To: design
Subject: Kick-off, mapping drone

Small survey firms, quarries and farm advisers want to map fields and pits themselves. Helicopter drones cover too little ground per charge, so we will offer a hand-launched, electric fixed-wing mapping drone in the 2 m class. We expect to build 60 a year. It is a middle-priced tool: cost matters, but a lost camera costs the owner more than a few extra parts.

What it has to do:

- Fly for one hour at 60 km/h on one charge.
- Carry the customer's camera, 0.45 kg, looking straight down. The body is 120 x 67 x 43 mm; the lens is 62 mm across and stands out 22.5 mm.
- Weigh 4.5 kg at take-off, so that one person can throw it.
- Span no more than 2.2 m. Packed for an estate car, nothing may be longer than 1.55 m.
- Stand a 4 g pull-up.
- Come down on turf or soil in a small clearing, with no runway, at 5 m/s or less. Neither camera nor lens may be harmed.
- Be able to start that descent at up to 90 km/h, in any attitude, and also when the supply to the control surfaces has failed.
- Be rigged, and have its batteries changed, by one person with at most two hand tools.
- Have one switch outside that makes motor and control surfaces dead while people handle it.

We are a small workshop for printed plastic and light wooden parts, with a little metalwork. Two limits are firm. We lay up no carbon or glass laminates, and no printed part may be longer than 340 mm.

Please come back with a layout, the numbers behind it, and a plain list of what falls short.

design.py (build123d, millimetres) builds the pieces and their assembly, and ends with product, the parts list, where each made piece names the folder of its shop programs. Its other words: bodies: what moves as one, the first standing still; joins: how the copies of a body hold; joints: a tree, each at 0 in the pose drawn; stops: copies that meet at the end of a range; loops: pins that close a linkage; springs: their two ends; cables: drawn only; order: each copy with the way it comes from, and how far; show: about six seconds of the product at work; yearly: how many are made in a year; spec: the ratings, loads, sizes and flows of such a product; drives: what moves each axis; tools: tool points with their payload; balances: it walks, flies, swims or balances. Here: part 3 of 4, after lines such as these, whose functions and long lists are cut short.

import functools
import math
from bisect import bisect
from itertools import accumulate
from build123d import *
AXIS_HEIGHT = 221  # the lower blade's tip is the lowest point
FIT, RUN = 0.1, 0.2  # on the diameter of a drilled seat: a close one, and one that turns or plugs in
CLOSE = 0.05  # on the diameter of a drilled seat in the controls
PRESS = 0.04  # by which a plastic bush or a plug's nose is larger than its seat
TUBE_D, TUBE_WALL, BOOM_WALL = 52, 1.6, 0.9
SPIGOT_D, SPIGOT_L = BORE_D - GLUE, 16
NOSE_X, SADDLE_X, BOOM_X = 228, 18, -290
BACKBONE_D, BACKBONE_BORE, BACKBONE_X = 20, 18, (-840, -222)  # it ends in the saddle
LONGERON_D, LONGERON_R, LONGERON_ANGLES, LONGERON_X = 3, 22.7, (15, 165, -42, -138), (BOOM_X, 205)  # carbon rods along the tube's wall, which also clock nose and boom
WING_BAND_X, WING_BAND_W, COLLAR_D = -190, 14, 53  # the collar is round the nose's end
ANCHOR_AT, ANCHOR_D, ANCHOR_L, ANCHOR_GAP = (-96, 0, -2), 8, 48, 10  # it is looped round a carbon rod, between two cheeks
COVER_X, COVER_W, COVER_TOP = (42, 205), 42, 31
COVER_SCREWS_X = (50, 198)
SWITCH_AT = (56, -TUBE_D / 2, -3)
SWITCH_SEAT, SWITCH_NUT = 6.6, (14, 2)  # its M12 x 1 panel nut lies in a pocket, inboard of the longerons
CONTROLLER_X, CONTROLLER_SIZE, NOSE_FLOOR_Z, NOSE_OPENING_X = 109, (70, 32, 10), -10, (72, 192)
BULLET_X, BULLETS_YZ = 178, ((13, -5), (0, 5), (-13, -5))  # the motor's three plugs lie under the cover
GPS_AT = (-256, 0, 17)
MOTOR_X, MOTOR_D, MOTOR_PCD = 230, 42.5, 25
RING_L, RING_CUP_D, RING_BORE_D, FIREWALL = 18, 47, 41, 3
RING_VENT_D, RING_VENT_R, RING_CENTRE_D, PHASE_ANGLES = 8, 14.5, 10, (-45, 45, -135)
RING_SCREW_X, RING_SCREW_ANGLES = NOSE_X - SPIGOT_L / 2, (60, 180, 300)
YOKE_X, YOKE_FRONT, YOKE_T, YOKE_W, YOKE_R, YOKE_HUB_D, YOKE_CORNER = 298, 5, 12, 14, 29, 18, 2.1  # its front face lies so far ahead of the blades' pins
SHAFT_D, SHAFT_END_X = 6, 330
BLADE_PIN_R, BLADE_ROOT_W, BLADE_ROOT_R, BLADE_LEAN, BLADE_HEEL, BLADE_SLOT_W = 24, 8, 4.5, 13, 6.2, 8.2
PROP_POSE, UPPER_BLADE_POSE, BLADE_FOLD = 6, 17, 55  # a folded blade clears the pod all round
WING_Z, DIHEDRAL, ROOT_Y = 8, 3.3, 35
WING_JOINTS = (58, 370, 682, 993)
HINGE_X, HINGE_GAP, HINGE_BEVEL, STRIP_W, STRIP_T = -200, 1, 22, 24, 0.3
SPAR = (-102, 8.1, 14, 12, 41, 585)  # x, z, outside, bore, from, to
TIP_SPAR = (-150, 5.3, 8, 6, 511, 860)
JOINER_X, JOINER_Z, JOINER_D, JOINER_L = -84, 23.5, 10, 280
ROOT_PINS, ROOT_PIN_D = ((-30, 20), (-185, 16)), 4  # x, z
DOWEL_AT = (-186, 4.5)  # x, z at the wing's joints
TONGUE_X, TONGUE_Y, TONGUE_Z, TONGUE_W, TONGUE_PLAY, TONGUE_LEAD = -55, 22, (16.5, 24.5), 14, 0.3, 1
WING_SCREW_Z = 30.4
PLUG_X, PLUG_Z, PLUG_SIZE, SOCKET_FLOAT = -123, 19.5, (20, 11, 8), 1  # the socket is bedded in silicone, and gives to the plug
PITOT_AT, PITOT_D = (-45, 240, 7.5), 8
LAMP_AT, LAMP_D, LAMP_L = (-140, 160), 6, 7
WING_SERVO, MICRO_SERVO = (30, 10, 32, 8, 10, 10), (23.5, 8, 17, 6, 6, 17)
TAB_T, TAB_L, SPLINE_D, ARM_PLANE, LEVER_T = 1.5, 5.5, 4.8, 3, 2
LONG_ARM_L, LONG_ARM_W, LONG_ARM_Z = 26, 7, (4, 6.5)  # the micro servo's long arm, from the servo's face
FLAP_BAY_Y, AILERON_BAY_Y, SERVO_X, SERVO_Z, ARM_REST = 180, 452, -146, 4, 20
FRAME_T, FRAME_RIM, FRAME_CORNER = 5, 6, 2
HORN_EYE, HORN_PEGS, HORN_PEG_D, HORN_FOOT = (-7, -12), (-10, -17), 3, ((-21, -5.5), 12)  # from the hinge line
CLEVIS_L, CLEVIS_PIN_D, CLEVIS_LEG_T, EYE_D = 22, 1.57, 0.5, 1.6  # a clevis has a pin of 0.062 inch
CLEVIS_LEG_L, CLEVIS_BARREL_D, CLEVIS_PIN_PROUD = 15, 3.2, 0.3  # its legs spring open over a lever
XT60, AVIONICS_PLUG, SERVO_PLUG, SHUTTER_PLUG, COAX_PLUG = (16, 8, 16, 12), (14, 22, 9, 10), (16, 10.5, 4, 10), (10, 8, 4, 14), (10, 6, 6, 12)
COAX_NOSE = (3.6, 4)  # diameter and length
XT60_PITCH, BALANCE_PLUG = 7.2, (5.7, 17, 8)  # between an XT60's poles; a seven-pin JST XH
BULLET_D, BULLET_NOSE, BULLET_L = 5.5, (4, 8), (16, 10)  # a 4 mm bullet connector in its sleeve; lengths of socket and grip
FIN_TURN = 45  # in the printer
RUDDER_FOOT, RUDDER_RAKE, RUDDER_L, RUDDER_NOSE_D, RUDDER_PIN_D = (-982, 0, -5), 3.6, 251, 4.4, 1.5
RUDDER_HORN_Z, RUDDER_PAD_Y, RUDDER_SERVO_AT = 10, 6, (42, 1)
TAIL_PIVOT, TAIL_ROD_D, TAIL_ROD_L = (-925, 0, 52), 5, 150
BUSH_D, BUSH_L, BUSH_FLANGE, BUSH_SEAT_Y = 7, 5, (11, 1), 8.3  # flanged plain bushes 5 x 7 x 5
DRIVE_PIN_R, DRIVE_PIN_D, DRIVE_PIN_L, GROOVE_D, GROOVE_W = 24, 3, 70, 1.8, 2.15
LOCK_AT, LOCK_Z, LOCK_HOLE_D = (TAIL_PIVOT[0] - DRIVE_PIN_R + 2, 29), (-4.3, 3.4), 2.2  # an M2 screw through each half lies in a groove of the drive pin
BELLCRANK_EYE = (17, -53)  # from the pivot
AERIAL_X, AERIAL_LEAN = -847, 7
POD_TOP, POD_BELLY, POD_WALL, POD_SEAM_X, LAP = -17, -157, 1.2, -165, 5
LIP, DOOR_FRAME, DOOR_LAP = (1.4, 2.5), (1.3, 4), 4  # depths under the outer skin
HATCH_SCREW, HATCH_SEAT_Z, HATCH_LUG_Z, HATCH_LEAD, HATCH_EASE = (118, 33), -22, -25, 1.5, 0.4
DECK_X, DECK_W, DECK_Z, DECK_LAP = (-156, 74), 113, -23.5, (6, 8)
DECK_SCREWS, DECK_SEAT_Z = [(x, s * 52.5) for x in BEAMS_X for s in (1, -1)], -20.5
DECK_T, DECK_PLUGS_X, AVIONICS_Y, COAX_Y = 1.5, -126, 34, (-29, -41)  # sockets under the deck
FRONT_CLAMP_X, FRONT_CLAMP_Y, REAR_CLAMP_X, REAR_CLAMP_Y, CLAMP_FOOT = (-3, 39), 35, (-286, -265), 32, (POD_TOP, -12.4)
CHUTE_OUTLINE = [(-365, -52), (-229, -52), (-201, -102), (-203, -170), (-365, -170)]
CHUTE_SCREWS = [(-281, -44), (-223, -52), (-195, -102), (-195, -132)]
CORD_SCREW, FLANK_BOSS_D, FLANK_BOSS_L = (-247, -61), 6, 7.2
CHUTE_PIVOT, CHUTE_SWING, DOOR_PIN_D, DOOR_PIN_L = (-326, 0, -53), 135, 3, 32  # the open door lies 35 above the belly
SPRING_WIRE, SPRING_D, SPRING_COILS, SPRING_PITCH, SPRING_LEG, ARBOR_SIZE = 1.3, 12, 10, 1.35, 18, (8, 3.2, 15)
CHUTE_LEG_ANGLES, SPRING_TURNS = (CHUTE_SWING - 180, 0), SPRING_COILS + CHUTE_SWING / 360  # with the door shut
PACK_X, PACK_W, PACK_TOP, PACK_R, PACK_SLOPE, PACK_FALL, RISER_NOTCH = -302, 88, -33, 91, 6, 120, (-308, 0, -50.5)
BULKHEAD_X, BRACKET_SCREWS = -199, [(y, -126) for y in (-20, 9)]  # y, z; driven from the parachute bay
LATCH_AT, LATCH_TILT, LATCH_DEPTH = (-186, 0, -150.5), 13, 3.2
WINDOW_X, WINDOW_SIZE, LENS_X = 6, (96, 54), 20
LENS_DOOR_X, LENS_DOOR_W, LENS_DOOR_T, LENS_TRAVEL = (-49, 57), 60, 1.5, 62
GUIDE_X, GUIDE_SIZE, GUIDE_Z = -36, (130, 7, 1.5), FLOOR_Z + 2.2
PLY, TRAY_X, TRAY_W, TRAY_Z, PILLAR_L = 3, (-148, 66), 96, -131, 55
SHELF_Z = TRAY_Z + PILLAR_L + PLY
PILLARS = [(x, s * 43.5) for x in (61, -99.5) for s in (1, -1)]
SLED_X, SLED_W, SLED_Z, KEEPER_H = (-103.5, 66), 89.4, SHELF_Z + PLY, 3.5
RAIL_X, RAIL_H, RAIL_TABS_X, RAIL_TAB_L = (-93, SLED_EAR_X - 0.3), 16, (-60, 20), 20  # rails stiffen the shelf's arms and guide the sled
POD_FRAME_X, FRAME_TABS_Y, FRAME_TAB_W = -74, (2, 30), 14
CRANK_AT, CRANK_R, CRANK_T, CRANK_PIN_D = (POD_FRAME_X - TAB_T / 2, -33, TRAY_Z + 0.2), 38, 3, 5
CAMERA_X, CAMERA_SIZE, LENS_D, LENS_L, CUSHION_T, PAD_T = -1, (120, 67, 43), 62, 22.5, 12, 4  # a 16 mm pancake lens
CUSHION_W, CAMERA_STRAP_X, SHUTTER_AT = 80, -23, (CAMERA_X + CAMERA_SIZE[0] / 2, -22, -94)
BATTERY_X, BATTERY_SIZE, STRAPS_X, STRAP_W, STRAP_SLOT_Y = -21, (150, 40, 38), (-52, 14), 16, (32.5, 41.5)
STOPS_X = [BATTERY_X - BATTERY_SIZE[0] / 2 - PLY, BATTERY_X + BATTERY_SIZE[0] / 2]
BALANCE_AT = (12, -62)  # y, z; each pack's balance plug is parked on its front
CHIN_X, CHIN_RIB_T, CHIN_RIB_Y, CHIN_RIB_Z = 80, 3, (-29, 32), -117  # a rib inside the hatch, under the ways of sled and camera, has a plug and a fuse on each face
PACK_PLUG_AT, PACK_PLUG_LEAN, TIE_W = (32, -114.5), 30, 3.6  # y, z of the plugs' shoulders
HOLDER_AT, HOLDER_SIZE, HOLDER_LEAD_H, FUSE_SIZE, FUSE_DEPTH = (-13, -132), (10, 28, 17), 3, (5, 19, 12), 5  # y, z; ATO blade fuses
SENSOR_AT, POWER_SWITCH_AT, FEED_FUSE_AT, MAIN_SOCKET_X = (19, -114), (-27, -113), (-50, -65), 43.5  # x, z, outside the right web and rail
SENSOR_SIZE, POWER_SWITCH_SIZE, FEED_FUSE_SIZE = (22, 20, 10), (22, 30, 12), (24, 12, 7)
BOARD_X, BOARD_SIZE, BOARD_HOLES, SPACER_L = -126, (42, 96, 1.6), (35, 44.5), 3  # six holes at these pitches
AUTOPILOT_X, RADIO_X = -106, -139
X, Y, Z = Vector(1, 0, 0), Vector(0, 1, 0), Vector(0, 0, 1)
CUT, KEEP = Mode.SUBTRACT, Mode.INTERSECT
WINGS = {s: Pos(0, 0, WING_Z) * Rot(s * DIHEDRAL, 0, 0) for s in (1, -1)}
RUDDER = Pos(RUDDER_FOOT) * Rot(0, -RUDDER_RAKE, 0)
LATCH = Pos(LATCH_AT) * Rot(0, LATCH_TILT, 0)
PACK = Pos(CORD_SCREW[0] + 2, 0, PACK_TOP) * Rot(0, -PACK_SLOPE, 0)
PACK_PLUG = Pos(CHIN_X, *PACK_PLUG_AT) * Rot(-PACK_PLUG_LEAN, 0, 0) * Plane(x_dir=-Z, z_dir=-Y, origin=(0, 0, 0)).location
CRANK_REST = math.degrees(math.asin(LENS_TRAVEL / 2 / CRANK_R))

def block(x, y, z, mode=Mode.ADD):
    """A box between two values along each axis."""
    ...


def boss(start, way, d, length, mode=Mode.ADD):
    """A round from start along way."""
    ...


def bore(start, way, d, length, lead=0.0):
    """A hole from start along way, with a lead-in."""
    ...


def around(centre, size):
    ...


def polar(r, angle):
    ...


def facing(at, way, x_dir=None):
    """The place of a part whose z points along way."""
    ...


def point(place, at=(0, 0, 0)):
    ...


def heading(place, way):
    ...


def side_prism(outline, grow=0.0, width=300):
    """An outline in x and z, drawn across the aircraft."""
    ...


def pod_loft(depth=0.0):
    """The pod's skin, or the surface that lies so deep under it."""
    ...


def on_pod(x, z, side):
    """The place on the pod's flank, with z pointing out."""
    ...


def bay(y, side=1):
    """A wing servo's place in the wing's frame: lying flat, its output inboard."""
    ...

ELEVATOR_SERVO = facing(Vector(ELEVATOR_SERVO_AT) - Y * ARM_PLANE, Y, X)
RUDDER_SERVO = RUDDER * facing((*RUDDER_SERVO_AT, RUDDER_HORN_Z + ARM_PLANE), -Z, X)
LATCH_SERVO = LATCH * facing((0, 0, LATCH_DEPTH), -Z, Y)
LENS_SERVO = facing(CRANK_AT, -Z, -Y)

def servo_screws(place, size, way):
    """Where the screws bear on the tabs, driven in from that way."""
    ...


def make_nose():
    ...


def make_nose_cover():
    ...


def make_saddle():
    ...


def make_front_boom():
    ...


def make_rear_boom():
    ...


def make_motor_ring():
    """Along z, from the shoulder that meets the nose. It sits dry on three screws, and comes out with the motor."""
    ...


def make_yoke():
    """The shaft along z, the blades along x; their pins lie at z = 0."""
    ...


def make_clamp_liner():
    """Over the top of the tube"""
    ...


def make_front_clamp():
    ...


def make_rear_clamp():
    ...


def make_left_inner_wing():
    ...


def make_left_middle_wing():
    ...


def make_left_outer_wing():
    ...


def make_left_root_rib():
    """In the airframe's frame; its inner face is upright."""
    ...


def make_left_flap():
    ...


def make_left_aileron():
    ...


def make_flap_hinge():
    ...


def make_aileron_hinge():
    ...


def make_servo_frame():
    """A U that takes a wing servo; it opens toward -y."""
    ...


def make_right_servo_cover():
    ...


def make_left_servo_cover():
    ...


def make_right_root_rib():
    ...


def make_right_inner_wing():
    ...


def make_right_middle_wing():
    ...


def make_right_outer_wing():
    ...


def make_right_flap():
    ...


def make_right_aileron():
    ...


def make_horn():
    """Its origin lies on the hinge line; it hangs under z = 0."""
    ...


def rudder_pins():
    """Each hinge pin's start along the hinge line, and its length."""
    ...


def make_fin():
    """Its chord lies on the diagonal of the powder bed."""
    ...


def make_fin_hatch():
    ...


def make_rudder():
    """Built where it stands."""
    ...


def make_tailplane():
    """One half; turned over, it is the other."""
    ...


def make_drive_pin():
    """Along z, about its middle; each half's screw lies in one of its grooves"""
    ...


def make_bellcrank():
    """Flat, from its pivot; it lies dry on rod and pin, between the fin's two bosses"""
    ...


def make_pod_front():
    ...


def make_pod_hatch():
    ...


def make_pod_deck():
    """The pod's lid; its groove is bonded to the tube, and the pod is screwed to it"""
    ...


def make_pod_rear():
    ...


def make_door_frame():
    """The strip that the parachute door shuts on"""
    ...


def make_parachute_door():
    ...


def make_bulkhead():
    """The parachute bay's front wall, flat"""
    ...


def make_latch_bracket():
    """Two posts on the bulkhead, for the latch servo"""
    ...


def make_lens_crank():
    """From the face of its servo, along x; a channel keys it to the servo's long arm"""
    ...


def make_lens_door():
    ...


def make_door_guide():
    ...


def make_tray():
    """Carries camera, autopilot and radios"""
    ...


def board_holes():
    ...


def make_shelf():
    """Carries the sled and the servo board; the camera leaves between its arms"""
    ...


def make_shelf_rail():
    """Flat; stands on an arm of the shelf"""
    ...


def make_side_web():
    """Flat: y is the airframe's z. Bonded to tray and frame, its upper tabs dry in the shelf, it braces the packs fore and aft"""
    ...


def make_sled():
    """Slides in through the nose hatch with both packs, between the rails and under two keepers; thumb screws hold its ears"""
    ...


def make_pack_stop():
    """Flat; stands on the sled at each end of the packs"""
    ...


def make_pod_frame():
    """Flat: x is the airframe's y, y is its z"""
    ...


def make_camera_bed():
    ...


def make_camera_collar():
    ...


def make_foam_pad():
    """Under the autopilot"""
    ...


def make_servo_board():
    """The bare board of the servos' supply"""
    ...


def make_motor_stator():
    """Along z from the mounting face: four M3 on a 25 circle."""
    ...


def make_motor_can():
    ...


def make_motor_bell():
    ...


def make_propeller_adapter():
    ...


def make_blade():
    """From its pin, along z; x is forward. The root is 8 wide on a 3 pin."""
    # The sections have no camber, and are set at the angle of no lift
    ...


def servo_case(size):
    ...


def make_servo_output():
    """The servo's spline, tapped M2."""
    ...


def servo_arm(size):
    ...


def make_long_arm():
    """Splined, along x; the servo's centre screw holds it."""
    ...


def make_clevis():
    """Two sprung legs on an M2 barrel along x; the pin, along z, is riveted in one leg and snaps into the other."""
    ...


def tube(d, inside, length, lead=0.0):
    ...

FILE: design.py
def make_bush():
    """Its flange lies on z = 0."""
    flange, thick = BUSH_FLANGE
    with BuildPart() as bush:
        boss((0, 0, 0), -Z, BUSH_D + PRESS, BUSH_L - thick)
        chamfer(bush.edges().group_by(Axis.Z)[0], 0.5)
        boss((0, 0, 0), Z, flange, thick)
        bore((0, 0, thick), -Z, TAIL_ROD_D + CLOSE, BUSH_L, 0.3)
    return bush.part


def stud(length):
    with BuildPart() as rod:
        boss((0, 0, 0), -Z, 2, length)
        chamfer(rod.edges().group_by(Axis.Z)[0], 0.24)
    return rod.part


def pin(d, length):
    with BuildPart() as dowel:
        boss((0, 0, 0), Z, d, length)
        chamfer(dowel.edges().filter_by(GeomType.CIRCLE), min(d / 10, 0.5))
    return dowel.part


def screw(d, length, head, high, kind="socket"):
    """The head bears on z = 0; a countersunk one lies under it."""
    with BuildPart() as bolt:
        with BuildSketch(Plane.XZ):
            tip = [(0, -length), (0.2, -length), (d / 2, 0.8 * d - length)] if kind == "tapping" else [(0, -length), (0.38 * d, -length), (d / 2, 0.12 * d - length)]
            top = {"socket": [(d / 2, 0), (head / 2, 0), (head / 2, 0.9 * high), (0.46 * head, high), (0, high)],
                   "sunk": [(d / 2, -high), (head / 2, 0), (0, 0)]}
            Polygon(*tip, *top.get(kind, [(d / 2, 0), (head / 2, 0), (head / 2, 0.3 * high), (0.42 * head, 0.75 * high), (0.27 * head, high), (0, high)]), align=None)
        revolve(axis=Axis.Z)
        with BuildSketch(Plane.XY.offset(0 if kind == "sunk" else high)):
            if kind in ("pan", "tapping"):
                Rectangle(0.5 * head, 0.12 * head)
                Rectangle(0.12 * head, 0.5 * head)
            else:
                RegularPolygon(d * (0.41 if kind == "socket" else 0.31), 6, major_radius=False)
        extrude(amount=-0.55 * high, mode=CUT)
    return bolt.part


def nut(d, flats, high, collar=0.0):
    with BuildPart() as hexagon:
        with BuildSketch():
            RegularPolygon(flats / 2, 6, major_radius=False)
        extrude(amount=high)
        if collar:
            boss((0, 0, high), Z, flats - 0.4, collar)
        bore((0, 0, 0), Z, d, high + collar)
    return hexagon.part


def insert(d, length):
    with BuildPart() as sleeve:
        boss((0, 0, 0), -Z, d + 1, length)
        bore((0, 0, 0), -Z, d, length)
    return sleeve.part


def make_thumb_screw():
    """DIN 464 M3 x 10; its collar bears on z = 0."""
    with BuildPart() as thumb:
        boss((0, 0, 5), Z, 12, 2.5)
        chamfer(thumb.edges().filter_by(GeomType.CIRCLE), 0.3)
        boss((0, 0, 0), Z, 6, 5)
        boss((0, 0, 0), -Z, 3, 10)
        chamfer(thumb.edges().group_by(Axis.Z)[0], 0.36)
    return thumb.part


def make_pillar():
    with BuildPart() as pillar:
        with BuildSketch():
            RegularPolygon(2.75, 6, major_radius=False)
        extrude(amount=PILLAR_L)
        boss((0, 0, 0), -Z, 3, 7)
        bore((0, 0, PILLAR_L), -Z, 3, 8)
    return pillar.part


def casing(length, width, height, edge=1.0):
    """A cased unit, standing on z = 0."""
    with BuildPart() as unit:
        block(around(0, length), around(0, width), (0, height))
        fillet(unit.edges().filter_by(Axis.Z), edge)
    return unit.part


def plug_nose(size, grow=0.0):
    """The keyed nose of a plug, from x = 0 back into its socket."""
    length, width, height, _ = size
    with BuildPart() as nose:
        with BuildSketch(Plane.YZ) as key:
            Rectangle(width - 1.6 + grow, height - 1.6 + grow)
            chamfer(key.vertices().sort_by_distance((width, height))[0], 0.8)
        extrude(amount=-length / 2)
    return nose.part


def socket_half(size):
    """Its mouth lies on x = 0 and faces along x."""
    length, width, height, _ = size
    with BuildPart() as half:
        block((-length, 0), around(0, width), around(0, height))
        add(plug_nose(size), mode=CUT)
    return half.part


def plug_half(size):
    _, width, height, grip = size
    with BuildPart() as half:
        block((0, grip), around(0, width - 0.6), around(0, height - 0.6))
        fillet(half.edges().filter_by(Axis.X), 0.6)
        add(plug_nose(size, PRESS))
    return half.part


def make_aerial_plug():
    with BuildPart() as plug:
        boss((0, 0, 0), X, 5, COAX_PLUG[3])
        boss((0, 0, 0), -X, COAX_NOSE[0] + PRESS, COAX_NOSE[1])
    return plug.part


def make_aerial_socket():
    length, width, height, _ = COAX_PLUG
    with BuildPart() as jack:
        block((-length, 0), around(0, width), around(0, height))
        bore((0, 0, 0), -X, *COAX_NOSE)
    return jack.part


def make_phase_plug():
    with BuildPart() as plug:
        boss((0, 0, 0), X, BULLET_D, BULLET_L[1])
        boss((0, 0, 0), -X, BULLET_NOSE[0] + PRESS, BULLET_NOSE[1])
        chamfer(plug.edges().sort_by(Axis.X)[0], 0.5)
    return plug.part


def make_phase_socket():
    with BuildPart() as jack:
        boss((0, 0, 0), -X, BULLET_D, BULLET_L[0])
        bore((0, 0, 0), -X, *BULLET_NOSE)
    return jack.part


def make_fuse_holder():
    """Its leads leave at both ends, and the fuse plugs in from above."""
    with BuildPart() as holder:
        add(casing(*HOLDER_SIZE))
        add(Pos(0, 0, HOLDER_SIZE[2] - FUSE_DEPTH) * casing(FUSE_SIZE[0] - PRESS, *FUSE_SIZE[1:]), mode=CUT)
    return holder.part


def make_plug_tie():
    """Round both plugs' grips and the rib's tongue, in a plug's directions."""
    inside = 2 * (XT60[1] - 0.6) + CHIN_RIB_T, XT60[2] - 0.6
    with BuildPart() as tie:
        with BuildSketch(Plane.YZ.offset(XT60[3] / 2)):
            RectangleRounded(inside[0] + 2, inside[1] + 2, 1.6)
            RectangleRounded(*inside, 0.6, mode=CUT)
        extrude(amount=TIE_W / 2, both=True)
    return tie.part


def make_speed_controller():
    length, width, height = CONTROLLER_SIZE
    with BuildPart() as controller:
        add(casing(length, width, height, 3))
        with BuildSketch(Plane.XY.offset(height)), GridLocations(0, 3.6, 1, 9):  # its heat sink, along the air's way
            Rectangle(length - 10, 1)
        extrude(amount=8)
        block((-length / 2, 4 - length / 2), around(-9, 7), around(height / 2, 4), CUT)  # keyed socket for the throttle's lead
    return controller.part


def make_autopilot():
    with BuildPart() as unit:
        add(casing(44, 70, 15, 4))
        block((-16, 16), (24, 33), (9, 15), CUT)  # servo outputs
        with Locations((-8, -8, 15)), GridLocations(14, 12, 2, 3):
            Box(9, 4, 6, mode=CUT)  # keyed sockets
    return unit.part

def make_camera():
    length, width, height = CAMERA_SIZE
    with BuildPart() as camera:
        add(casing(length, width, height, 4))
        boss((LENS_X - CAMERA_X, 0, 0), -Z, LENS_D, LENS_L - 5)
        boss((LENS_X - CAMERA_X, 0, -LENS_L), Z, 52, 5)
        bore((LENS_X - CAMERA_X, 0, -LENS_L), Z, 36, 1.5, 1)
        block((-30, 40), (-24, 24), (height - 0.6, height), CUT)  # screen
        add(Pos(Vector(SHUTTER_AT) - (CAMERA_X, 0, TRAY_Z + CUSHION_T)) * plug_nose(SHUTTER_PLUG), mode=CUT)
    return camera.part


def strap(half):
    """A loop round an outline in y and z, of which one half is given from the bottom up."""
    with BuildPart() as loop:
        with BuildSketch(Plane.YZ):
            inside = Polygon(*half, *[(-y, z) for y, z in half[::-1]], align=None)
            offset(amount=0.8)
            add(inside, mode=CUT)
        extrude(amount=STRAP_W / 2, both=True)
    return loop.part


def make_battery_strap():
    """Round both packs and the sled, from the sled's top."""
    return strap([(STRAP_SLOT_Y[0], -PLY), (BATTERY_SIZE[1], 0), BATTERY_SIZE[1:]])


def make_camera_strap():
    """Round camera, cushions and tray, from the tray's top."""
    return strap([(CUSHION_W / 2, -PLY), (CUSHION_W / 2, 2 * CUSHION_T), (CAMERA_SIZE[1] / 2, CUSHION_T + CAMERA_SIZE[2])])


def make_parachute():
    """Packed to lie in the door, and to swing out with it past the frame."""
    with BuildPart() as upper:
        add(pod_loft(FLANK_BOSS_L + 0.4))
        boss(Vector(CHUTE_PIVOT) - Y * 60, Y, 2 * PACK_R, 120, KEEP)
    with BuildPart() as pack:
        add(pod_loft(POD_WALL))
        add(side_prism(CHUTE_OUTLINE, -DOOR_LAP), mode=KEEP)
        add(upper.part)
        block((PACK_X, BULKHEAD_X), around(0, PACK_W), (-160, 0), KEEP)
        with Locations(PACK):  # a wedge, which slips out under the pull cord
            block((-100, 100), (-60, 60), (0, 30), CUT)
    return pack.part


def spring_leg(k, along):
    """A point of the door's leg (0) or the pod's (1), from the door's pivot."""
    s = 1 - 2 * k
    return point(Rot(0, -CHUTE_LEG_ANGLES[k], 0), (along, s * SPRING_TURNS * SPRING_PITCH / 2, -s * (SPRING_D - SPRING_WIRE) / 2))


def make_door_spring():
    """In the airframe's directions, from the door's pivot."""
    start = spring_leg(0, 0)
    coil = facing(Y * start.Y, -Y, (start.X, 0, start.Z)) * Edge.make_helix(SPRING_PITCH, SPRING_TURNS * SPRING_PITCH, (SPRING_D - SPRING_WIRE) / 2, lefthand=True)
    with BuildPart() as spring:
        with BuildSketch(Plane(coil @ 0, z_dir=coil % 0)):
            Circle(SPRING_WIRE / 2)
        sweep(path=coil, is_frenet=True)
        for k, end in enumerate(spring.faces().filter_by(GeomType.PLANE).sort_by(Axis.Y, reverse=True)):
            extrude(end, SPRING_LEG, dir=spring_leg(k, 1) - spring_leg(k, 0))
    return spring.part


def make_grommet():
    """For a hole of the motor ring, from the firewall's rear face."""
    with BuildPart() as grommet:
        boss((0, 0, -1.2), Z, RING_VENT_D + 2, FIREWALL + 2.4)
        fillet(grommet.edges().filter_by(GeomType.CIRCLE), 0.6)
        bore((0, 0, 0), Z, RING_VENT_D + 3, FIREWALL)
        boss((0, 0, 0), Z, RING_VENT_D, FIREWALL)
        bore((0, 0, -2), Z, 4, FIREWALL + 4)
    return grommet.part


def make_arming_switch():
    with BuildPart() as switch:
        add(casing(15, 15, 2, 1.5))
        boss((0, 0, 2), Z, 8, 1.5)
        boss((0, 0, 0), -Z, 12, 14)
    return switch.part


def make_lamp():
    with BuildPart() as lamp:
        boss((0, 0, 0), -Z, LAMP_D, LAMP_L)
        boss((0, 0, 0), Z, LAMP_D + 1.5, 0.8)
        boss((0, 0, 0.8), Z, 5, 2.7)
        fillet(lamp.edges().group_by(Axis.Z)[-1], 2.3)
    return lamp.part


def make_aerial_stub():
    with BuildPart() as stub:
        for x, z, r in ((0, 0, 3.4), (2.7, -8, 3.2), (AERIAL_LEAN, -18, 1.9)):
            with BuildSketch(Plane((x, 0, z))):
                Circle(r)
        loft()
        boss((0, 0, 0), Z, 4, 6)
    return stub.part


def make_pitot():
    with BuildPart() as probe:
        boss((0, 0, 0), Z, PITOT_D, 32)  # the sensor's housing
        chamfer(probe.edges().group_by(Axis.Z)[-1], 1.5)
        boss((0, 0, 32), Z, 4, 26)
        fillet(probe.edges().group_by(Axis.Z)[-1], 1.2)
        bore((0, 0, 58), -Z, 1.2, 10)
    return probe.part


# Where things sit

UP = Pos(0, 0, AXIS_HEIGHT)
SIDES = {1: "left", -1: "right"}
PROP = Pos(YOKE_X, 0, 0) * Rot(PROP_POSE, 0, 0)
BLADE_PINS = [PROP * Rot(turn, 0, 0) * Pos(0, 0, BLADE_PIN_R) for turn in (0, 180)]
BLADE_POSES = (UPPER_BLADE_POSE, 0)
MOTOR = facing((MOTOR_X, 0, 0), X, Z)
BAYS = [(s, y) for s in SIDES for y in (FLAP_BAY_Y, AILERON_BAY_Y)]
CRANK = Pos(CRANK_AT) * Rot(0, 0, 90 - CRANK_REST)
LONG_ARMS = [LATCH * facing((0, 0, LATCH_DEPTH), -Z, -X), CRANK * Rot(180, 0, 0)]  # latch, lens crank
TAIL_HALVES = [Pos(0, 0, TAIL_PIVOT[2]) * Rot(turn, 0, 0) for turn in (0, 180)]
BOARD_Z = SHELF_Z + SPACER_L
CAMERA_Z, UNDER_DECK = TRAY_Z + CUSHION_T, POD_TOP - DECK_T
PACKS_FRONT = STOPS_X[1]
BULLETS = [Pos(BULLET_X, y, z) for y, z in BULLETS_YZ]
HOLDERS = [Pos(CHIN_X + s * (CHIN_RIB_T + HOLDER_SIZE[0]) / 2, *HOLDER_AT) for s in SIDES]  # the left pack's is in front
XT60_PLACES = [*(Pos(s * (CHIN_RIB_T + XT60[1] - 0.6) / 2, 0) * PACK_PLUG for s in SIDES),
               facing((MAIN_SOCKET_X, -(TRAY_W + XT60[1]) / 2, SHELF_Z + RAIL_H), X, Z)]  # the two packs', and the controller's
SENSOR, POWER_SWITCH, FEED_FUSE = (facing((x, -TRAY_W / 2, z), -Y, X) for x, z in (SENSOR_AT, POWER_SWITCH_AT, FEED_FUSE_AT))
AVIONICS_PLACE = Pos(DECK_PLUGS_X, AVIONICS_Y, UNDER_DECK - AVIONICS_PLUG[2] / 2) * Rot(0, 0, 180)
COAX_PLACES = [Pos(DECK_PLUGS_X, y, UNDER_DECK - COAX_PLUG[2] / 2) * Rot(0, 0, 180) for y in COAX_Y]
FRAME_X = SERVO_X + WING_SERVO[3] - WING_SERVO[0] / 2
BAY_PLUG_AT = (FRAME_X + WING_SERVO[0] / 2 + FRAME_RIM + SERVO_PLUG[2] / 2, 20, 6.5)  # on the front of the servo's frame; y from the arm
BAY_PLUGS = {(s, y): WINGS[s] * facing((BAY_PLUG_AT[0], s * (y + BAY_PLUG_AT[1]), BAY_PLUG_AT[2]), X, s * Y) for s, y in BAYS}
WING_ROD_L, RUDDER_ROD_L, STUD_L, STUD_IN = 25, 16, 20, 6


class Linkage:
    """Servo arm, pushrod and lever, all turning about the same direction."""

    def __init__(self, name, servo, size, arm_way, eye, axis):
        self.name, self.servo, self.eye, self.axis = name, servo, eye, axis
        self.arm = facing(servo.position, heading(servo, Z), arm_way)
        self.tip = point(self.arm, (size[5], 0, ARM_PLANE))
        self.way = (self.tip - eye).normalized()
        self.clevises = [facing(self.tip, axis, -self.way), facing(eye, axis, self.way)]

    def rod(self, length):
        return facing((self.tip + self.eye - self.way * length) / 2, self.way)


def wing_linkage(s, y):
    wing, (down, aft) = WINGS[s], polar(1, ARM_REST)
    eye = point(wing, (HINGE_X + HORN_EYE[0], s * y, HORN_EYE[1] - STRIP_T))
    return Linkage(f"{SIDES[s]} {'flap' if y == FLAP_BAY_Y else 'aileron'}", wing * bay(y, s), WING_SERVO, heading(wing, (-aft, 0, -down)), eye, heading(wing, -Y))


RUDDER_HORN = RUDDER * facing((0, RUDDER_PAD_Y, RUDDER_HORN_Z), -Y, X)
LINKAGES = [*(wing_linkage(s, y) for s, y in BAYS),
            Linkage("rudder", RUDDER_SERVO, MICRO_SERVO, Y, point(RUDDER_HORN, (HORN_EYE[0], 0, HORN_EYE[1])), heading(RUDDER, Z)),
            Linkage("elevator", ELEVATOR_SERVO, MICRO_SERVO, -Z, Vector(TAIL_PIVOT) + Vector(BELLCRANK_EYE[0], 0, BELLCRANK_EYE[1]), -Y)]
*WING_LINKS, RUDDER_LINK, ELEVATOR_LINK = LINKAGES
PUSHROD_L = (ELEVATOR_LINK.tip - ELEVATOR_LINK.eye).length - 2 * (CLEVIS_L + 2)
MICRO_SERVOS = [RUDDER_SERVO, ELEVATOR_SERVO, LATCH_SERVO, LENS_SERVO]
RING_SCREWS = [facing(X * RING_SCREW_X + out * (COLLAR_D / 2 - 0.2), out) for out in (heading(Rot(a, 0, 0), Z) for a in RING_SCREW_ANGLES)]
MICRO_SCREWS = [*servo_screws(RUDDER_SERVO, MICRO_SERVO, -Y), *servo_screws(ELEVATOR_SERVO, MICRO_SERVO, -Z), *servo_screws(LATCH_SERVO, MICRO_SERVO, heading(LATCH, X))]
LENS_BOLTS = servo_screws(LENS_SERVO, MICRO_SERVO, -X)


def strip_place(s, y):
    """A hinge strip under the left wing, or turned over under the right."""
    return WINGS[s] * Pos(HINGE_X, s * y, -STRIP_T / 2) * Rot(90 - 90 * s, 0, 0) * Pos(0, 0, -STRIP_T / 2)


def flank_screws():
    """Round the parachute door: those of its frame, then those of the pull cord."""
    return [on_pod(x, z, s) * Pos(0, 0, -0.15) for x, z in (*CHUTE_SCREWS, CORD_SCREW) for s in SIDES]


if __name__ == "__main__":
    FRONT_X, REAR_X = sum(FRONT_CLAMP_X) / 2, sum(REAR_CLAMP_X) / 2
    wing_servo, micro_servo, output, horn, clevis = servo_case(WING_SERVO), servo_case(MICRO_SERVO), make_servo_output(), make_horn(), make_clevis()
    wing_arm, tail_arm, frame, blade, tailplane = servo_arm(WING_SERVO), servo_arm(MICRO_SERVO), make_servo_frame(), make_blade(), make_tailplane()
    covers = {1: make_left_servo_cover(), -1: make_right_servo_cover()}
    (m2, m2_middle, m2_long), m3 = (screw(2, length, 4, 1.6, "pan") for length in (6, 8, 10)), screw(3, 8, 5.7, 1.65, "button")
    tapping = screw(2.2, 6.5, 4.2, 1.83, "tapping")
    m2_nut, m3_insert, plug = nut(2, 4, 1.6), insert(3, 5), casing(*PLUG_SIZE, 0.8)
    assembly = Compound(children=[
        UP * make_saddle(),  # Saddle-1
        UP * make_nose(),  # Nose-1
        UP * make_nose_cover(),  # Nose cover-1
        *[UP * Pos(x, 0, COVER_TOP - 3) * tapping for x in COVER_SCREWS_X],  # Cover screw
        UP * make_front_boom(),  # Front boom-1
        UP * make_rear_boom(),  # Rear boom-1
        UP * facing((BACKBONE_X[0], 0, 0), X) * tube(BACKBONE_D, BACKBONE_BORE, BACKBONE_X[1] - BACKBONE_X[0], 0.4),  # Backbone-1
        *[UP * facing((LONGERON_X[0], *polar(LONGERON_R, angle)), X) * pin(LONGERON_D, LONGERON_X[1] - LONGERON_X[0]) for angle in LONGERON_ANGLES],  # Longeron
        UP * facing(Vector(ANCHOR_AT) + Y * (TUBE_D / 2 - 0.7), -Y) * pin(ANCHOR_D, ANCHOR_L),  # Anchor rod-1
        UP * make_front_clamp(),  # Front clamp-1
        UP * make_rear_clamp(),  # Rear clamp-1
        *[UP * Pos(x, 0, 0) * make_clamp_liner() for x in (FRONT_X, REAR_X)],  # Clamp liner
        *[UP * Pos(FRONT_X, s * FRONT_CLAMP_Y, CLAMP_FOOT[1]) * screw(4, 12, 7.6, 2.2, "button") for s in SIDES],  # Clamp screw
        *[UP * Pos(FRONT_X, s * FRONT_CLAMP_Y, POD_TOP) * insert(4, 8) for s in SIDES],  # Clamp insert
        *[UP * Pos(REAR_X, s * REAR_CLAMP_Y, CLAMP_FOOT[1]) * screw(3, 10, 5.7, 1.65, "button") for s in SIDES],  # Rear clamp screw
        UP * Pos(CONTROLLER_X, 0, NOSE_FLOOR_Z) * make_speed_controller(),  # Speed controller-1
        *[UP * place * make_phase_socket() for place in BULLETS],  # Phase socket
        *[UP * place * make_phase_plug() for place in BULLETS],  # Phase plug
        UP * facing(SWITCH_AT, -Y, X) * make_arming_switch(),  # Arming switch-1
        UP * facing(Vector(SWITCH_AT) + Y * SWITCH_SEAT, Y, Z) * nut(12, *SWITCH_NUT),  # Switch nut-1
        UP * Pos(Vector(GPS_AT) - Z * 3.5) * casing(18, 18, 7),  # Satellite receiver-1
        UP * facing((NOSE_X, 0, 0), X, Z) * make_motor_ring(),  # Motor ring-1
        *[UP * place * screw(3, 6, 5.7, 1.65, "button") for place in RING_SCREWS],  # Ring screw
        *[UP * facing((MOTOR_X - FIREWALL, *polar(RING_VENT_R, angle)), X) * make_grommet() for angle in PHASE_ANGLES],  # Grommet
        UP * MOTOR * make_motor_stator(),  # Motor stator-1
        UP * MOTOR * make_motor_can(),  # Motor can-1
        UP * MOTOR * make_motor_bell(),  # Motor bell-1
        UP * MOTOR * make_propeller_adapter(),  # Propeller adapter-1
        *[UP * facing(point(MOTOR, (*polar(MOTOR_PCD / 2, 90 * k), -FIREWALL)), -X) * screw(3, 8, 5.5, 3) for k in range(4)],  # Motor screw
        UP * PROP * facing((0, 0, 0), X, Z) * make_yoke(),  # Yoke-1
        UP * facing((YOKE_X + YOKE_FRONT, 0, 0), X) * tube(12, 6.4, 1.6),  # Propeller washer-1
        UP * facing((YOKE_X + YOKE_FRONT + 1.6, 0, 0), X) * nut(6, 10, 5.2, 1.8),  # Propeller nut-1
        *[UP * place * Rot(0, -pose, 0) * blade for place, pose in zip(BLADE_PINS, BLADE_POSES)],  # Blade
        *[UP * place * facing(Y * YOKE_W / 2, Y) * screw(3, 20, 5.5, 3) for place in BLADE_PINS],  # Blade screw
        *[UP * place * facing(Y * -YOKE_W / 2, -Y) * nut(3, 5.5, 2.4, 1.6) for place in BLADE_PINS],  # Blade nut
        UP * facing((JOINER_X, -JOINER_L / 2, JOINER_Z), Y) * pin(JOINER_D, JOINER_L),  # Joiner-1
        UP * make_left_root_rib(),  # Left root rib-1
        UP * make_right_root_rib(),  # Right root rib-1
        UP * WINGS[1] * make_left_inner_wing(),  # Left inner wing-1
        UP * WINGS[-1] * make_right_inner_wing(),  # Right inner wing-1
        UP * WINGS[1] * make_left_middle_wing(),  # Left middle wing-1
        UP * WINGS[-1] * make_right_middle_wing(),  # Right middle wing-1
        UP * WINGS[1] * make_left_outer_wing(),  # Left outer wing-1
        UP * WINGS[-1] * make_right_outer_wing(),  # Right outer wing-1
        *[UP * WINGS[s] * facing((SPAR[0], s * SPAR[4], SPAR[1]), s * Y) * tube(*SPAR[2:4], SPAR[5] - SPAR[4], 0.5) for s in SIDES],  # Spar
        *[UP * WINGS[s] * facing((TIP_SPAR[0], s * TIP_SPAR[4], TIP_SPAR[1]), s * Y) * tube(*TIP_SPAR[2:4], TIP_SPAR[5] - TIP_SPAR[4], 0.5) for s in SIDES],  # Tip spar
        *[UP * WINGS[s] * facing((DOWEL_AT[0], s * (y - 8), DOWEL_AT[1]), s * Y) * pin(3, 16) for s in SIDES for y in WING_JOINTS[:3]],  # Wing dowel
        *[UP * facing((x, s * (ROOT_Y - 10), z), s * Y) * pin(ROOT_PIN_D, 20) for s in SIDES for x, z in ROOT_PINS],  # Root pin
        *[UP * Pos(TONGUE_X, s * TONGUE_Y, TONGUE_Z[1]) * insert(5, 7) for s in SIDES],  # Wing insert
        *[UP * Pos(TONGUE_X, s * TONGUE_Y, WING_SCREW_Z) * screw(5, 12, 11.2, 3.1, "sunk") for s in SIDES],  # Wing screw
        *[UP * Pos(PLUG_X, s * (ROOT_Y + PLUG_SIZE[1] / 2), PLUG_Z - PLUG_SIZE[2] / 2) * plug for s in SIDES],  # Wing plug
        *[UP * Pos(PLUG_X, s * (ROOT_Y - PLUG_SIZE[1] / 2), PLUG_Z - PLUG_SIZE[2] / 2) * plug for s in SIDES],  # Wing socket
        UP * WINGS[1] * facing(PITOT_AT, X) * make_pitot(),  # Pitot probe-1
        *[UP * WINGS[s] * facing((LAMP_AT[0], s * LAMP_AT[1], 0), -Z) * make_lamp() for s in SIDES],  # Lamp
        UP * WINGS[1] * make_left_flap(),  # Left flap-1
        UP * WINGS[-1] * make_right_flap(),  # Right flap-1
        UP * WINGS[1] * make_left_aileron(),  # Left aileron-1
        UP * WINGS[-1] * make_right_aileron(),  # Right aileron-1
        *[UP * strip_place(s, FLAP_BAY_Y) * make_flap_hinge() for s in SIDES],  # Flap hinge
        *[UP * strip_place(s, AILERON_BAY_Y) * make_aileron_hinge() for s in SIDES],  # Aileron hinge
        *[UP * WINGS[s] * Pos(FRAME_X, s * (y + ARM_PLANE), SERVO_Z + TAB_T / 2) * Rot(0, 0, 90 - 90 * s) * frame for s, y in BAYS],  # Servo frame
        *[UP * link.servo * wing_servo for link in WING_LINKS],  # Wing servo
        *[UP * link.servo * output for link in WING_LINKS],  # Wing servo output
        *[UP * link.arm * wing_arm for link in WING_LINKS],  # Wing servo arm
        *[UP * place * socket_half(SERVO_PLUG) for place in BAY_PLUGS.values()],  # Servo socket
        *[UP * place * plug_half(SERVO_PLUG) for place in BAY_PLUGS.values()],  # Servo plug
        *[UP * WINGS[s] * place * m2 for s, y in BAYS for place in servo_screws(bay(y, s), WING_SERVO, -Z)],  # Servo screw
        *[UP * WINGS[1] * Pos(SERVO_X, y) * Rot(180, 0, 0) * covers[1] for y in (FLAP_BAY_Y, AILERON_BAY_Y)],  # Left servo cover
        *[UP * WINGS[-1] * Pos(SERVO_X, -y) * Rot(180, 0, 0) * covers[-1] for y in (FLAP_BAY_Y, AILERON_BAY_Y)],  # Right servo cover
        *[UP * place * horn for place in (*(WINGS[s] * Pos(HINGE_X, s * y, -STRIP_T) for s, y in BAYS), RUDDER_HORN)],  # Horn
        *[UP * place * clevis for link in LINKAGES for place in link.clevises],  # Clevis
        *[UP * place * facing(X * CLEVIS_L, X) * m2_nut for link in LINKAGES for place in link.clevises],  # Lock nut
        *[UP * link.rod(WING_ROD_L) * Rot(180, 0, 0) * stud(WING_ROD_L) for link in WING_LINKS],  # Wing pushrod
        UP * RUDDER_LINK.rod(RUDDER_ROD_L) * Rot(180, 0, 0) * stud(RUDDER_ROD_L),  # Rudder pushrod-1
        UP * ELEVATOR_LINK.rod(PUSHROD_L) * tube(4, 2 + FIT, PUSHROD_L),  # Elevator pushrod-1
        *[UP * place * facing(X * (CLEVIS_L - STUD_IN), -X) * stud(STUD_L) for place in ELEVATOR_LINK.clevises],  # Pushrod end
        *[UP * place * micro_servo for place in MICRO_SERVOS],  # Micro servo
        *[UP * place * output for place in MICRO_SERVOS],  # Micro servo output
        *[UP * link.arm * tail_arm for link in (RUDDER_LINK, ELEVATOR_LINK)],  # Tail servo arm
        *[UP * place * tapping for place in MICRO_SCREWS],  # Micro servo screw
        UP * Rot(0, 0, -FIN_TURN) * make_fin(),  # Fin-1
        UP * make_fin_hatch(),  # Fin hatch-1
        UP * make_rudder(),  # Rudder-1
        *[UP * RUDDER * Pos(0, 0, start) * pin(RUDDER_PIN_D, length) for start, length in rudder_pins()],  # Rudder pin
        UP * facing(Vector(TAIL_PIVOT) + Y * LEVER_T / 2, -Y, X) * make_bellcrank(),  # Bellcrank-1
        UP * facing(Vector(TAIL_PIVOT) - Y * TAIL_ROD_L / 2, Y) * pin(TAIL_ROD_D, TAIL_ROD_L),  # Pivot rod-1
        UP * facing(Vector(TAIL_PIVOT) - X * DRIVE_PIN_R, Y) * make_drive_pin(),  # Drive pin-1
        *[UP * facing(Vector(TAIL_PIVOT) + Y * s * BUSH_SEAT_Y, s * Y) * make_bush() for s in SIDES],  # Tail bush
        *[UP * half * tailplane for half in TAIL_HALVES],  # Tailplane
        *[UP * half * facing((*LOCK_AT, LOCK_Z[0]), -Z) * insert(2, 2.5) for half in TAIL_HALVES],  # Tail insert
        *[UP * half * Pos(*LOCK_AT, LOCK_Z[1]) * m2_middle for half in TAIL_HALVES],  # Tail screw
        UP * Pos(AERIAL_X, 0, -15) * make_aerial_stub(),  # Aerial stub-1
        UP * make_pod_front(),  # Pod front-1
        UP * make_pod_rear(),  # Pod rear-1
        UP * make_pod_deck(),  # Pod deck-1
        UP * AVIONICS_PLACE * socket_half(AVIONICS_PLUG),  # Avionics socket-1
        UP * AVIONICS_PLACE * plug_half(AVIONICS_PLUG),  # Avionics plug-1
        *[UP * place * make_aerial_socket() for place in COAX_PLACES],  # Aerial socket
        *[UP * place * make_aerial_plug() for place in COAX_PLACES],  # Aerial plug
        UP * make_pod_hatch(),  # Pod hatch-1
        *[UP * Pos(x, y, DECK_Z) * m3_insert for x, y in DECK_SCREWS],  # Pod insert
        *[UP * Pos(x, y, TRAY_Z - PLY) * m3_insert for x, y in PILLARS],  # Pod insert
        *[UP * Pos(HATCH_SCREW[0], s * HATCH_SCREW[1], HATCH_LUG_Z) * m3_insert for s in SIDES],  # Pod insert
        *[UP * Pos(REAR_X, s * REAR_CLAMP_Y, POD_TOP) * m3_insert for s in SIDES],  # Pod insert
        *[UP * Pos(x, y, DECK_SEAT_Z) * m3 for x, y in DECK_SCREWS],  # Pod screw
        *[UP * Pos(HATCH_SCREW[0], s * HATCH_SCREW[1], HATCH_SEAT_Z) * m3 for s in SIDES],  # Pod screw
        UP * make_door_frame(),  # Door frame-1
        UP * make_parachute_door(),  # Parachute door-1
        *[UP * place * tapping for place in flank_screws()],  # Door screw
        UP * facing(Vector(CHUTE_PIVOT) - Y * DOOR_PIN_L / 2, Y) * pin(DOOR_PIN_D, DOOR_PIN_L),  # Door pin-1
        UP * facing(Vector(CHUTE_PIVOT) - Y * ARBOR_SIZE[2] / 2, Y) * tube(*ARBOR_SIZE),  # Spring arbor-1
        UP * Pos(CHUTE_PIVOT) * make_door_spring(),  # Door spring-1
        UP * make_parachute(),  # Parachute-1
        UP * Plane.YZ.offset(BULKHEAD_X).location * make_bulkhead(),  # Bulkhead-1
        UP * make_latch_bracket(),  # Latch bracket-1
        *[UP * facing((BULKHEAD_X, *spot), -X) * screw(2.2, 9.5, 4.2, 1.83, "tapping") for spot in BRACKET_SCREWS],  # Bracket screw
        *[UP * place * make_long_arm() for place in LONG_ARMS],  # Long servo arm
        UP * LONG_ARMS[0] * Pos(0, 0, LONG_ARM_Z[1]) * m2,  # Servo screw-9
        UP * make_lens_door(),  # Lens door-1
        *[UP * Pos(GUIDE_X, s * (LENS_DOOR_W / 2 + 1), GUIDE_Z) * make_door_guide() for s in SIDES],  # Door guide
        UP * CRANK * make_lens_crank(),  # Lens crank-1
        UP * LONG_ARMS[1] * Pos(0, 0, LONG_ARM_Z[1] + CRANK_T) * m2_long,  # Crank screw-1
        UP * Pos(0, 0, TRAY_Z - PLY) * make_tray(),  # Tray-1
        UP * Pos(0, 0, SHELF_Z - PLY) * make_shelf(),  # Shelf-1
        *[UP * Pos(0, s * (TRAY_W - PLY) / 2 + PLY / 2, SHELF_Z) * Plane.XZ.location * make_shelf_rail() for s in SIDES],  # Shelf rail
        *[UP * Pos(0, s * (TRAY_W - PLY) / 2 + PLY / 2) * Plane.XZ.location * make_side_web() for s in SIDES],  # Side web
        UP * Plane.YZ.offset(POD_FRAME_X).location * make_pod_frame(),  # Pod frame-1
        *[UP * Pos(x, y, TRAY_Z) * make_pillar() for x, y in PILLARS],  # Pillar
        *[UP * place * m2_middle for place in LENS_BOLTS],  # Frame bolt
        *[UP * place * facing(Z * -(TAB_T + PLY), -Z) * m2_nut for place in LENS_BOLTS],  # Small nut
        UP * Pos(CAMERA_X, 0, TRAY_Z) * make_camera_bed(),  # Camera bed-1
        UP * Pos(CAMERA_X, 0, CAMERA_Z) * make_camera_collar(),  # Camera collar-1
        UP * Pos(CAMERA_X, 0, CAMERA_Z) * make_camera(),  # Camera-1
        UP * Pos(SHUTTER_AT) * plug_half(SHUTTER_PLUG),  # Shutter plug-1
        UP * Pos(CAMERA_STRAP_X, 0, TRAY_Z) * make_camera_strap(),  # Camera strap-1
        UP * Pos(AUTOPILOT_X, 0, TRAY_Z) * make_foam_pad(),  # Foam pad-1
        UP * Pos(AUTOPILOT_X, 0, TRAY_Z + PAD_T) * make_autopilot(),  # Autopilot-1
        UP * Pos(RADIO_X, -18, TRAY_Z) * casing(16, 44, 11),  # Data radio-1
        UP * Pos(RADIO_X, 24, TRAY_Z) * casing(16, 32, 11),  # Control receiver-1
        UP * Pos(BOARD_X, 0, BOARD_Z) * make_servo_board(),  # Servo board-1
        *[UP * Pos(x, y, SHELF_Z) * tube(4, 2.2, SPACER_L) for x, y in board_holes()],  # Board spacer
        *[UP * Pos(x, y, BOARD_Z + BOARD_SIZE[2]) * m2_long for x, y in board_holes()],  # Board bolt
        *[UP * facing((x, y, SHELF_Z - PLY), -Z) * m2_nut for x, y in board_holes()],  # Small nut
        *[UP * Pos(x, y, SHELF_Z) * tube(5, 3.2, KEEPER_H) for x, y in PILLARS[2:]],  # Keeper spacer
        *[UP * Pos(x, y, SHELF_Z + KEEPER_H) * tube(9, 3.2, 0.8) for x, y in PILLARS[2:]],  # Keeper washer
        *[UP * Pos(x, y, SHELF_Z + KEEPER_H + 0.8) * screw(3, 12, 5.7, 1.65, "button") for x, y in PILLARS[2:]],  # Keeper screw
        UP * Pos(0, 0, SHELF_Z) * make_sled(),  # Sled-1
        *[UP * Pos(x, 0, SLED_Z) * Plane.YZ.location * make_pack_stop() for x in STOPS_X],  # Pack stop
        *[UP * Pos(x, y, SLED_Z) * make_thumb_screw() for x, y in PILLARS[:2]],  # Thumb screw
        *[UP * Pos(BATTERY_X, s * BATTERY_SIZE[1] / 2, SLED_Z) * casing(*BATTERY_SIZE, 3) for s in SIDES],  # Battery
        *[UP * Pos(x, 0, SLED_Z) * make_battery_strap() for x in STRAPS_X],  # Battery strap
        *[UP * place * socket_half(XT60) for place in XT60_PLACES],  # Battery socket
        *[UP * place * plug_half(XT60) for place in XT60_PLACES],  # Battery plug
        *[UP * Pos(PACKS_FRONT + BALANCE_PLUG[0] / 2, s * BALANCE_AT[0], BALANCE_AT[1]) * casing(*BALANCE_PLUG, 0.5) for s in SIDES],  # Balance plug
        UP * PACK_PLUG * make_plug_tie(),  # Plug tie-1

        *[UP * place * make_fuse_holder() for place in HOLDERS],  # Fuse holder
        *[UP * place * Pos(0, 0, HOLDER_SIZE[2] - FUSE_DEPTH) * casing(*FUSE_SIZE) for place in HOLDERS],  # Fuse
        UP * SENSOR * casing(*SENSOR_SIZE, 2),  # Current sensor-1
        UP * POWER_SWITCH * casing(*POWER_SWITCH_SIZE, 2),  # Power switch-1
        UP * FEED_FUSE * casing(*FEED_FUSE_SIZE, 2),  # Feed fuse-1
    ])


# The product


def at(p):
    """A point of the airframe, over the floor."""
    return [round(v, 3) for v in Vector(p) + Z * AXIS_HEIGHT]


def way(v):
    return [round(c, 6) for c in Vector(v).normalized()]


def copies(name, *numbers):
    return [f"{name}-{n}" for n in numbers]


def put(names, side=None, travel=30):
    names = [names] if isinstance(names, str) else names
    return {"put": names} if side is None else {"put": names, "from": way(side), "travel": travel}


def group(name, *steps):
    return {"group": name, "steps": list(steps)}


def made(material, finish, *names, **more):
    return {name: {"folder": name.lower().replace(" ", "_"), "material": material, "finish": finish, **more} for name in names}


def unit(name, material, finish, grams, **more):
    return {"bought": name, "material": material, "finish": finish, "grams": grams, **more}


def thread(male, d, pitch, start, end):
    return {"male": male, "d": d, "pitch": pitch, "from": list(start), "to": list(end)}


MOTOR_NAME = "brushless outrunner motor 4250, 450 KV, 14.8 V 55 A, with M6 propeller adapter"
WING_SERVO_NAME = "thin wing servo 30 x 10, metal gears, 6 V, 0.6 N m, with arm"
MICRO_SERVO_NAME = "micro servo 23.5 x 8, metal gears, 6 V, 0.45 N m, with arm"
OUTPUT_THREAD = [thread(False, 2, 0.4, (0, 0, 4), (0, 0, -1.5))]

pieces = {
    **made("PA12", "white paint", "Saddle", "Nose", "Front boom", "Rear boom", "Front clamp", "Rear clamp", "Fin", "Fin hatch", "Rudder",
           "Pod front", "Pod rear", "Pod deck", "Pod hatch", "Parachute door"),
    **made("PA12", "#a8323c paint", "Tailplane", *(f"{side} {part}" for side in ("Left", "Right") for part in ("root rib", "inner wing", "middle wing", "outer wing"))),
    **made("PA12", "black paint", "Nose cover", "Horn"),
    **made("PA12", "grey paint", "Lens door"),
    **made("PA12", "white plastic", "Door frame", "Latch bracket", "Lens crank"),
    **made("spruce", "#a8323c paint", "Left flap", "Right flap", "Left aileron", "Right aileron"),
    **made("fabric", "#a8323c fabric", "Flap hinge", "Aileron hinge", flexible=True),
    **made("ABS", "#a8323c plastic", "Left servo cover", "Right servo cover"),
    **made("plywood", "plywood", "Tray", "Shelf", "Shelf rail", "Side web", "Sled", "Pack stop", "Pod frame", "Bulkhead"),
    **made("foam", "dark grey foam", "Camera bed", "Camera collar", "Foam pad"),
    **made("phenolic laminate", "brown plastic", "Door guide"),
    **made("FR4", "green plastic", "Servo board"),
    **made("aluminium 6061-T6", "white paint", "Motor ring"),
    **made("aluminium 6061-T6", "aluminium", "Servo frame", "Bellcrank"),
    **made("aluminium 7075-T6", "aluminium", "Yoke"),
    **made("stainless steel 303", "steel", "Drive pin"),
    "Backbone": unit("carbon fibre tube 20 x 18", "carbon fibre", "black plastic", 57),
    "Longeron": unit("carbon fibre rod 3", "carbon fibre", "black plastic", 5.4),
    "Anchor rod": unit("carbon fibre rod 8", "carbon fibre", "black plastic", 3.7),
    "Spar": unit("carbon fibre tube 14 x 12", "carbon fibre", "black plastic", 34),
    "Tip spar": unit("carbon fibre tube 8 x 6", "carbon fibre", "black plastic", 12),
    "Joiner": unit("carbon fibre rod 10", "carbon fibre", "black plastic", 34),
    "Pivot rod": unit("carbon fibre rod 5", "carbon fibre", "black plastic", 4.6),
    "Elevator pushrod": unit("carbon fibre tube 4 x 2", "carbon fibre", "black plastic", 10),
    "Tail bush": unit("flanged plain bush 5 x 7 x 5, flange 11, plastic", "filled pa6 with solid lubricant", "dark grey plastic", 0.22),
    "Motor stator": unit(MOTOR_NAME, "copper on silicon steel", "copper", 120,
                         threads=[thread(False, 3, 0.5, (*polar(MOTOR_PCD / 2, 90 * k), 0), (*polar(MOTOR_PCD / 2, 90 * k), 5)) for k in range(4)]),
    "Motor can": unit(MOTOR_NAME, "steel", "black paint", 70),
    "Motor bell": unit(MOTOR_NAME, "aluminium", "brass", 25),
    "Propeller adapter": unit(MOTOR_NAME, "aluminium", "aluminium", 10, threads=[thread(True, 6, 1, (0, 0, YOKE_X + 3 - MOTOR_X), (0, 0, SHAFT_END_X - MOTOR_X))]),
    "Blade": unit("folding propeller blade 17 x 9, carbon, 8 mm root", "carbon fibre", "black plastic", 14),
    "Wing servo": unit(WING_SERVO_NAME, "aluminium", "black anodised", 22),
    "Wing servo output": unit(WING_SERVO_NAME, "steel", "steel", 1, threads=OUTPUT_THREAD),
    "Wing servo arm": unit(WING_SERVO_NAME, "aluminium", "aluminium", 0.4),
    "Micro servo": unit(MICRO_SERVO_NAME, "aluminium", "black anodised", 8),
    "Micro servo output": unit(MICRO_SERVO_NAME, "steel", "steel", 1, threads=OUTPUT_THREAD),
    "Tail servo arm": unit(MICRO_SERVO_NAME, "aluminium", "aluminium", 0.6),
    "Long servo arm": unit(MICRO_SERVO_NAME, "aluminium", "black anodised", 1.3),
    "Clevis": unit("model aircraft snap clevis M2, a spring steel clip with riveted pin", "spring steel", "zinc steel", 0.8, flexible=True,
                   threads=[thread(False, 2, 0.4, (CLEVIS_L, 0, 0), (CLEVIS_LEG_L, 0, 0))]),
    "Speed controller": unit("brushless speed controller 80 A, 14.8 V, with brake and finned heat sink", "electronics", "blue plastic", 85),
    "Power switch": unit("solid-state power switch module 30 V 100 A, with soft start", "electronics", "grey plastic", 18),
    "Feed fuse": unit("mini blade fuse 7.5 A 32 V, in its holder", "pa6", "black plastic", 3),
    "Current sensor": unit("current and voltage sensor module 90 A, with 5 V 3 A regulator", "electronics", "black plastic", 18),
    "Arming switch": unit("latching arming switch 12 mm, 30 V 2 A, with plug-on tabs", "pa6", "grey plastic", 5, threads=[thread(True, 12, 1, (0, 0, 0), (0, 0, -14))]),
    "Switch nut": unit("thin panel nut M12x1, hexagon 14, 2 thick, brass", "brass", "brass", 1, threads=[thread(False, 12, 1, (0, 0, 0), (0, 0, SWITCH_NUT[1]))]),
    "Phase socket": unit("bullet connector socket 4 mm, 70 A, in its sleeve", "brass", "black plastic", 1.2),
    "Phase plug": unit("bullet connector plug 4 mm, 70 A, in its sleeve", "brass", "black plastic", 1.2),
    "Satellite receiver": unit("satellite receiver module with compass 18 x 18, 5 V 0.3 W", "electronics", "tan plastic", 8),
    "Autopilot": unit("autopilot flight controller board in its case, with gyros and barometer, 5 V 2 W", "electronics", "black plastic", 33),
    "Data radio": unit("data radio 900 MHz, 5 V 1 W", "electronics", "blue plastic", 16),
    "Control receiver": unit("control receiver module 2.4 GHz, 5 V 0.3 W", "electronics", "grey plastic", 9),
    "Pitot probe": unit("pitot probe with airspeed sensor in an 8 mm housing, 5 V", "aluminium", "aluminium", 5),
    "Aerial stub": unit("wire aerial 900 MHz with rubber stub", "rubber", "black rubber", 2),
    "Camera": unit("mirrorless camera 24 megapixel with 16 mm lens", "electronics", "black plastic", 420),
    "Battery": unit("lithium polymer pack 4S 14.8 V 5.4 Ah, with protection and thermistor", "lithium polymer", "dark blue plastic", 505),
    "Battery socket": unit("XT60 socket, 60 A", "pa6", "yellow plastic", 3.5),
    "Battery plug": unit("XT60 plug, 60 A", "pa6", "yellow plastic", 3.5),
    "Avionics socket": unit("keyed fourteen-pin socket, 3 A", "pa6", "black plastic", 2),
    "Avionics plug": unit("keyed fourteen-pin plug, 3 A", "pa6", "black plastic", 2),
    "Aerial socket": unit("MCX coaxial socket, 50 ohm", "brass", "brass", 2),
    "Aerial plug": unit("MCX coaxial plug, 50 ohm", "brass", "brass", 1.5),
    "Servo socket": unit("keyed three-pin socket, 3 A", "pa6", "black plastic", 0.6),
    "Servo plug": unit("keyed three-pin plug, 3 A", "pa6", "black plastic", 0.4),
    "Shutter plug": unit("keyed plug of a shutter lead", "pa6", "black plastic", 1),
    "Fuse": unit("ATO blade fuse 40 A 32 V", "pa6", "orange plastic", 1.5),
    "Fuse holder": unit("in-line holder for an ATO blade fuse, 40 A 32 V, with its two leads", "pa6", "black plastic", 6),
    "Balance plug": unit("keyed seven-pin plug JST XH, for the charger: four cells and the thermistor", "pa6", "white plastic", 1),
    "Plug tie": unit("cable tie 3.6 mm", "pa6", "black plastic", 0.3, flexible=True),
    "Thumb screw": unit("knurled thumb screw DIN 464 M3 x 10", "stainless steel", "steel", 3.5, threads=[thread(True, 3, 0.5, (0, 0, 0), (0, 0, -10))]),
    "Keeper spacer": unit("round spacer M3 x 3.5, bore 3.2, outside 5, aluminium", "aluminium", "aluminium", 0.1),
    "Keeper washer": unit("large washer ISO 7093 M3", "steel", "zinc steel", 0.35),
    **{name: unit("hook and loop strap 16 mm", "fabric", "black fabric", 3, flexible=True) for name in ("Battery strap", "Camera strap")},
    "Wing plug": unit("twelve-pin wing plug, 5 A", "pa6", "green plastic", 2),
    "Wing socket": unit("twelve-pin wing socket, 5 A", "pa6", "green plastic", 2),
    # Open, its drag area of 4.2 m2 lets the aircraft sink at 4.3 m/s; the slider holds it to 1.9 m2 at first
    "Parachute": unit("annular parachute 1.6 m with reefing slider, packed, with riser and swivel", "fabric", "orange fabric", 210),
    "Door spring": unit(f"torsion spring {SPRING_WIRE} x {SPRING_D}, {SPRING_COILS} coils", "spring steel", "zinc steel", 4, flexible=True),
    "Spring arbor": unit("round spacer M3 x 15, bore 3.2, outside 8, nylon", "pa6", "white plastic", 0.7),
    "Pillar": unit("male-female hexagon standoff M3 x 55, aluminium", "aluminium", "aluminium", 3.8,
                   threads=[thread(True, 3, 0.5, (0, 0, 0), (0, 0, -7)), thread(False, 3, 0.5, (0, 0, PILLAR_L), (0, 0, PILLAR_L - 8))]),
    "Clamp liner": unit("self-adhesive foam tape 15 x 2", "foam", "dark grey foam", 0.2),
    "Grommet": unit("rubber grommet for an 8 hole in a 3 panel, bore 4", "rubber", "black rubber", 0.3),
    "Board spacer": unit("round spacer M2 x 3, bore 2.2, outside 4, nylon", "pa6", "white plastic", 0.03),
    "Lamp": unit("panel lamp 6 mm, red LED 2 V 20 mA", "PC", "red plastic", 0.4),
    "Ring screw": {"bought": "ISO7380 M3x6", "finish": "zinc steel"},
    "Door screw": {"bought": "TAPPING 2.2x6.5", "finish": "blackened steel"},
    **{name: {"bought": size} for name, size in {
        "Cover screw": "TAPPING 2.2x6.5", "Micro servo screw": "TAPPING 2.2x6.5", "Clamp screw": "ISO7380 M4x12", "Rear clamp screw": "ISO7380 M3x10",
        "Pod screw": "ISO7380 M3x8", "Motor screw": "ISO4762 M3x8", "Blade screw": "ISO4762 M3x20", "Wing screw": "ISO10642 M5x12",
        "Servo screw": "ISO7045 M2x6", "Frame bolt": "ISO7045 M2x8", "Board bolt": "ISO7045 M2x10", "Small nut": "ISO4032 M2", "Lock nut": "ISO4032 M2", "Blade nut": "ISO10511 M3",
        "Propeller nut": "ISO7040 M6", "Propeller washer": "ISO7089 M6", "Pod insert": "INSERT M3x5", "Clamp insert": "INSERT M4x8", "Wing insert": "INSERT M5x7",
        "Wing dowel": "ISO2338 3x16", "Root pin": "ISO2338 4x20", "Rudder pin": "ISO2338 1.5x20", "Door pin": f"ISO2338 3x{DOOR_PIN_L}",
        "Bracket screw": "TAPPING 2.2x9.5", "Keeper screw": "ISO7380 M3x12", "Crank screw": "ISO7045 M2x10", "Tail insert": "INSERT M2x2.5", "Tail screw": "ISO7045 M2x8",
        "Wing pushrod": f"ROD M2x{WING_ROD_L}", "Rudder pushrod": f"ROD M2x{RUDDER_ROD_L}", "Pushrod end": f"ROD M2x{STUD_L}"}.items()},
}
pieces["Motor ring"]["threads"] = [thread(False, 3, 0.5, (*polar(SPIGOT_D / 2, a), RING_SCREW_X - NOSE_X), (*polar(RING_BORE_D / 2, a), RING_SCREW_X - NOSE_X)) for a in RING_SCREW_ANGLES]
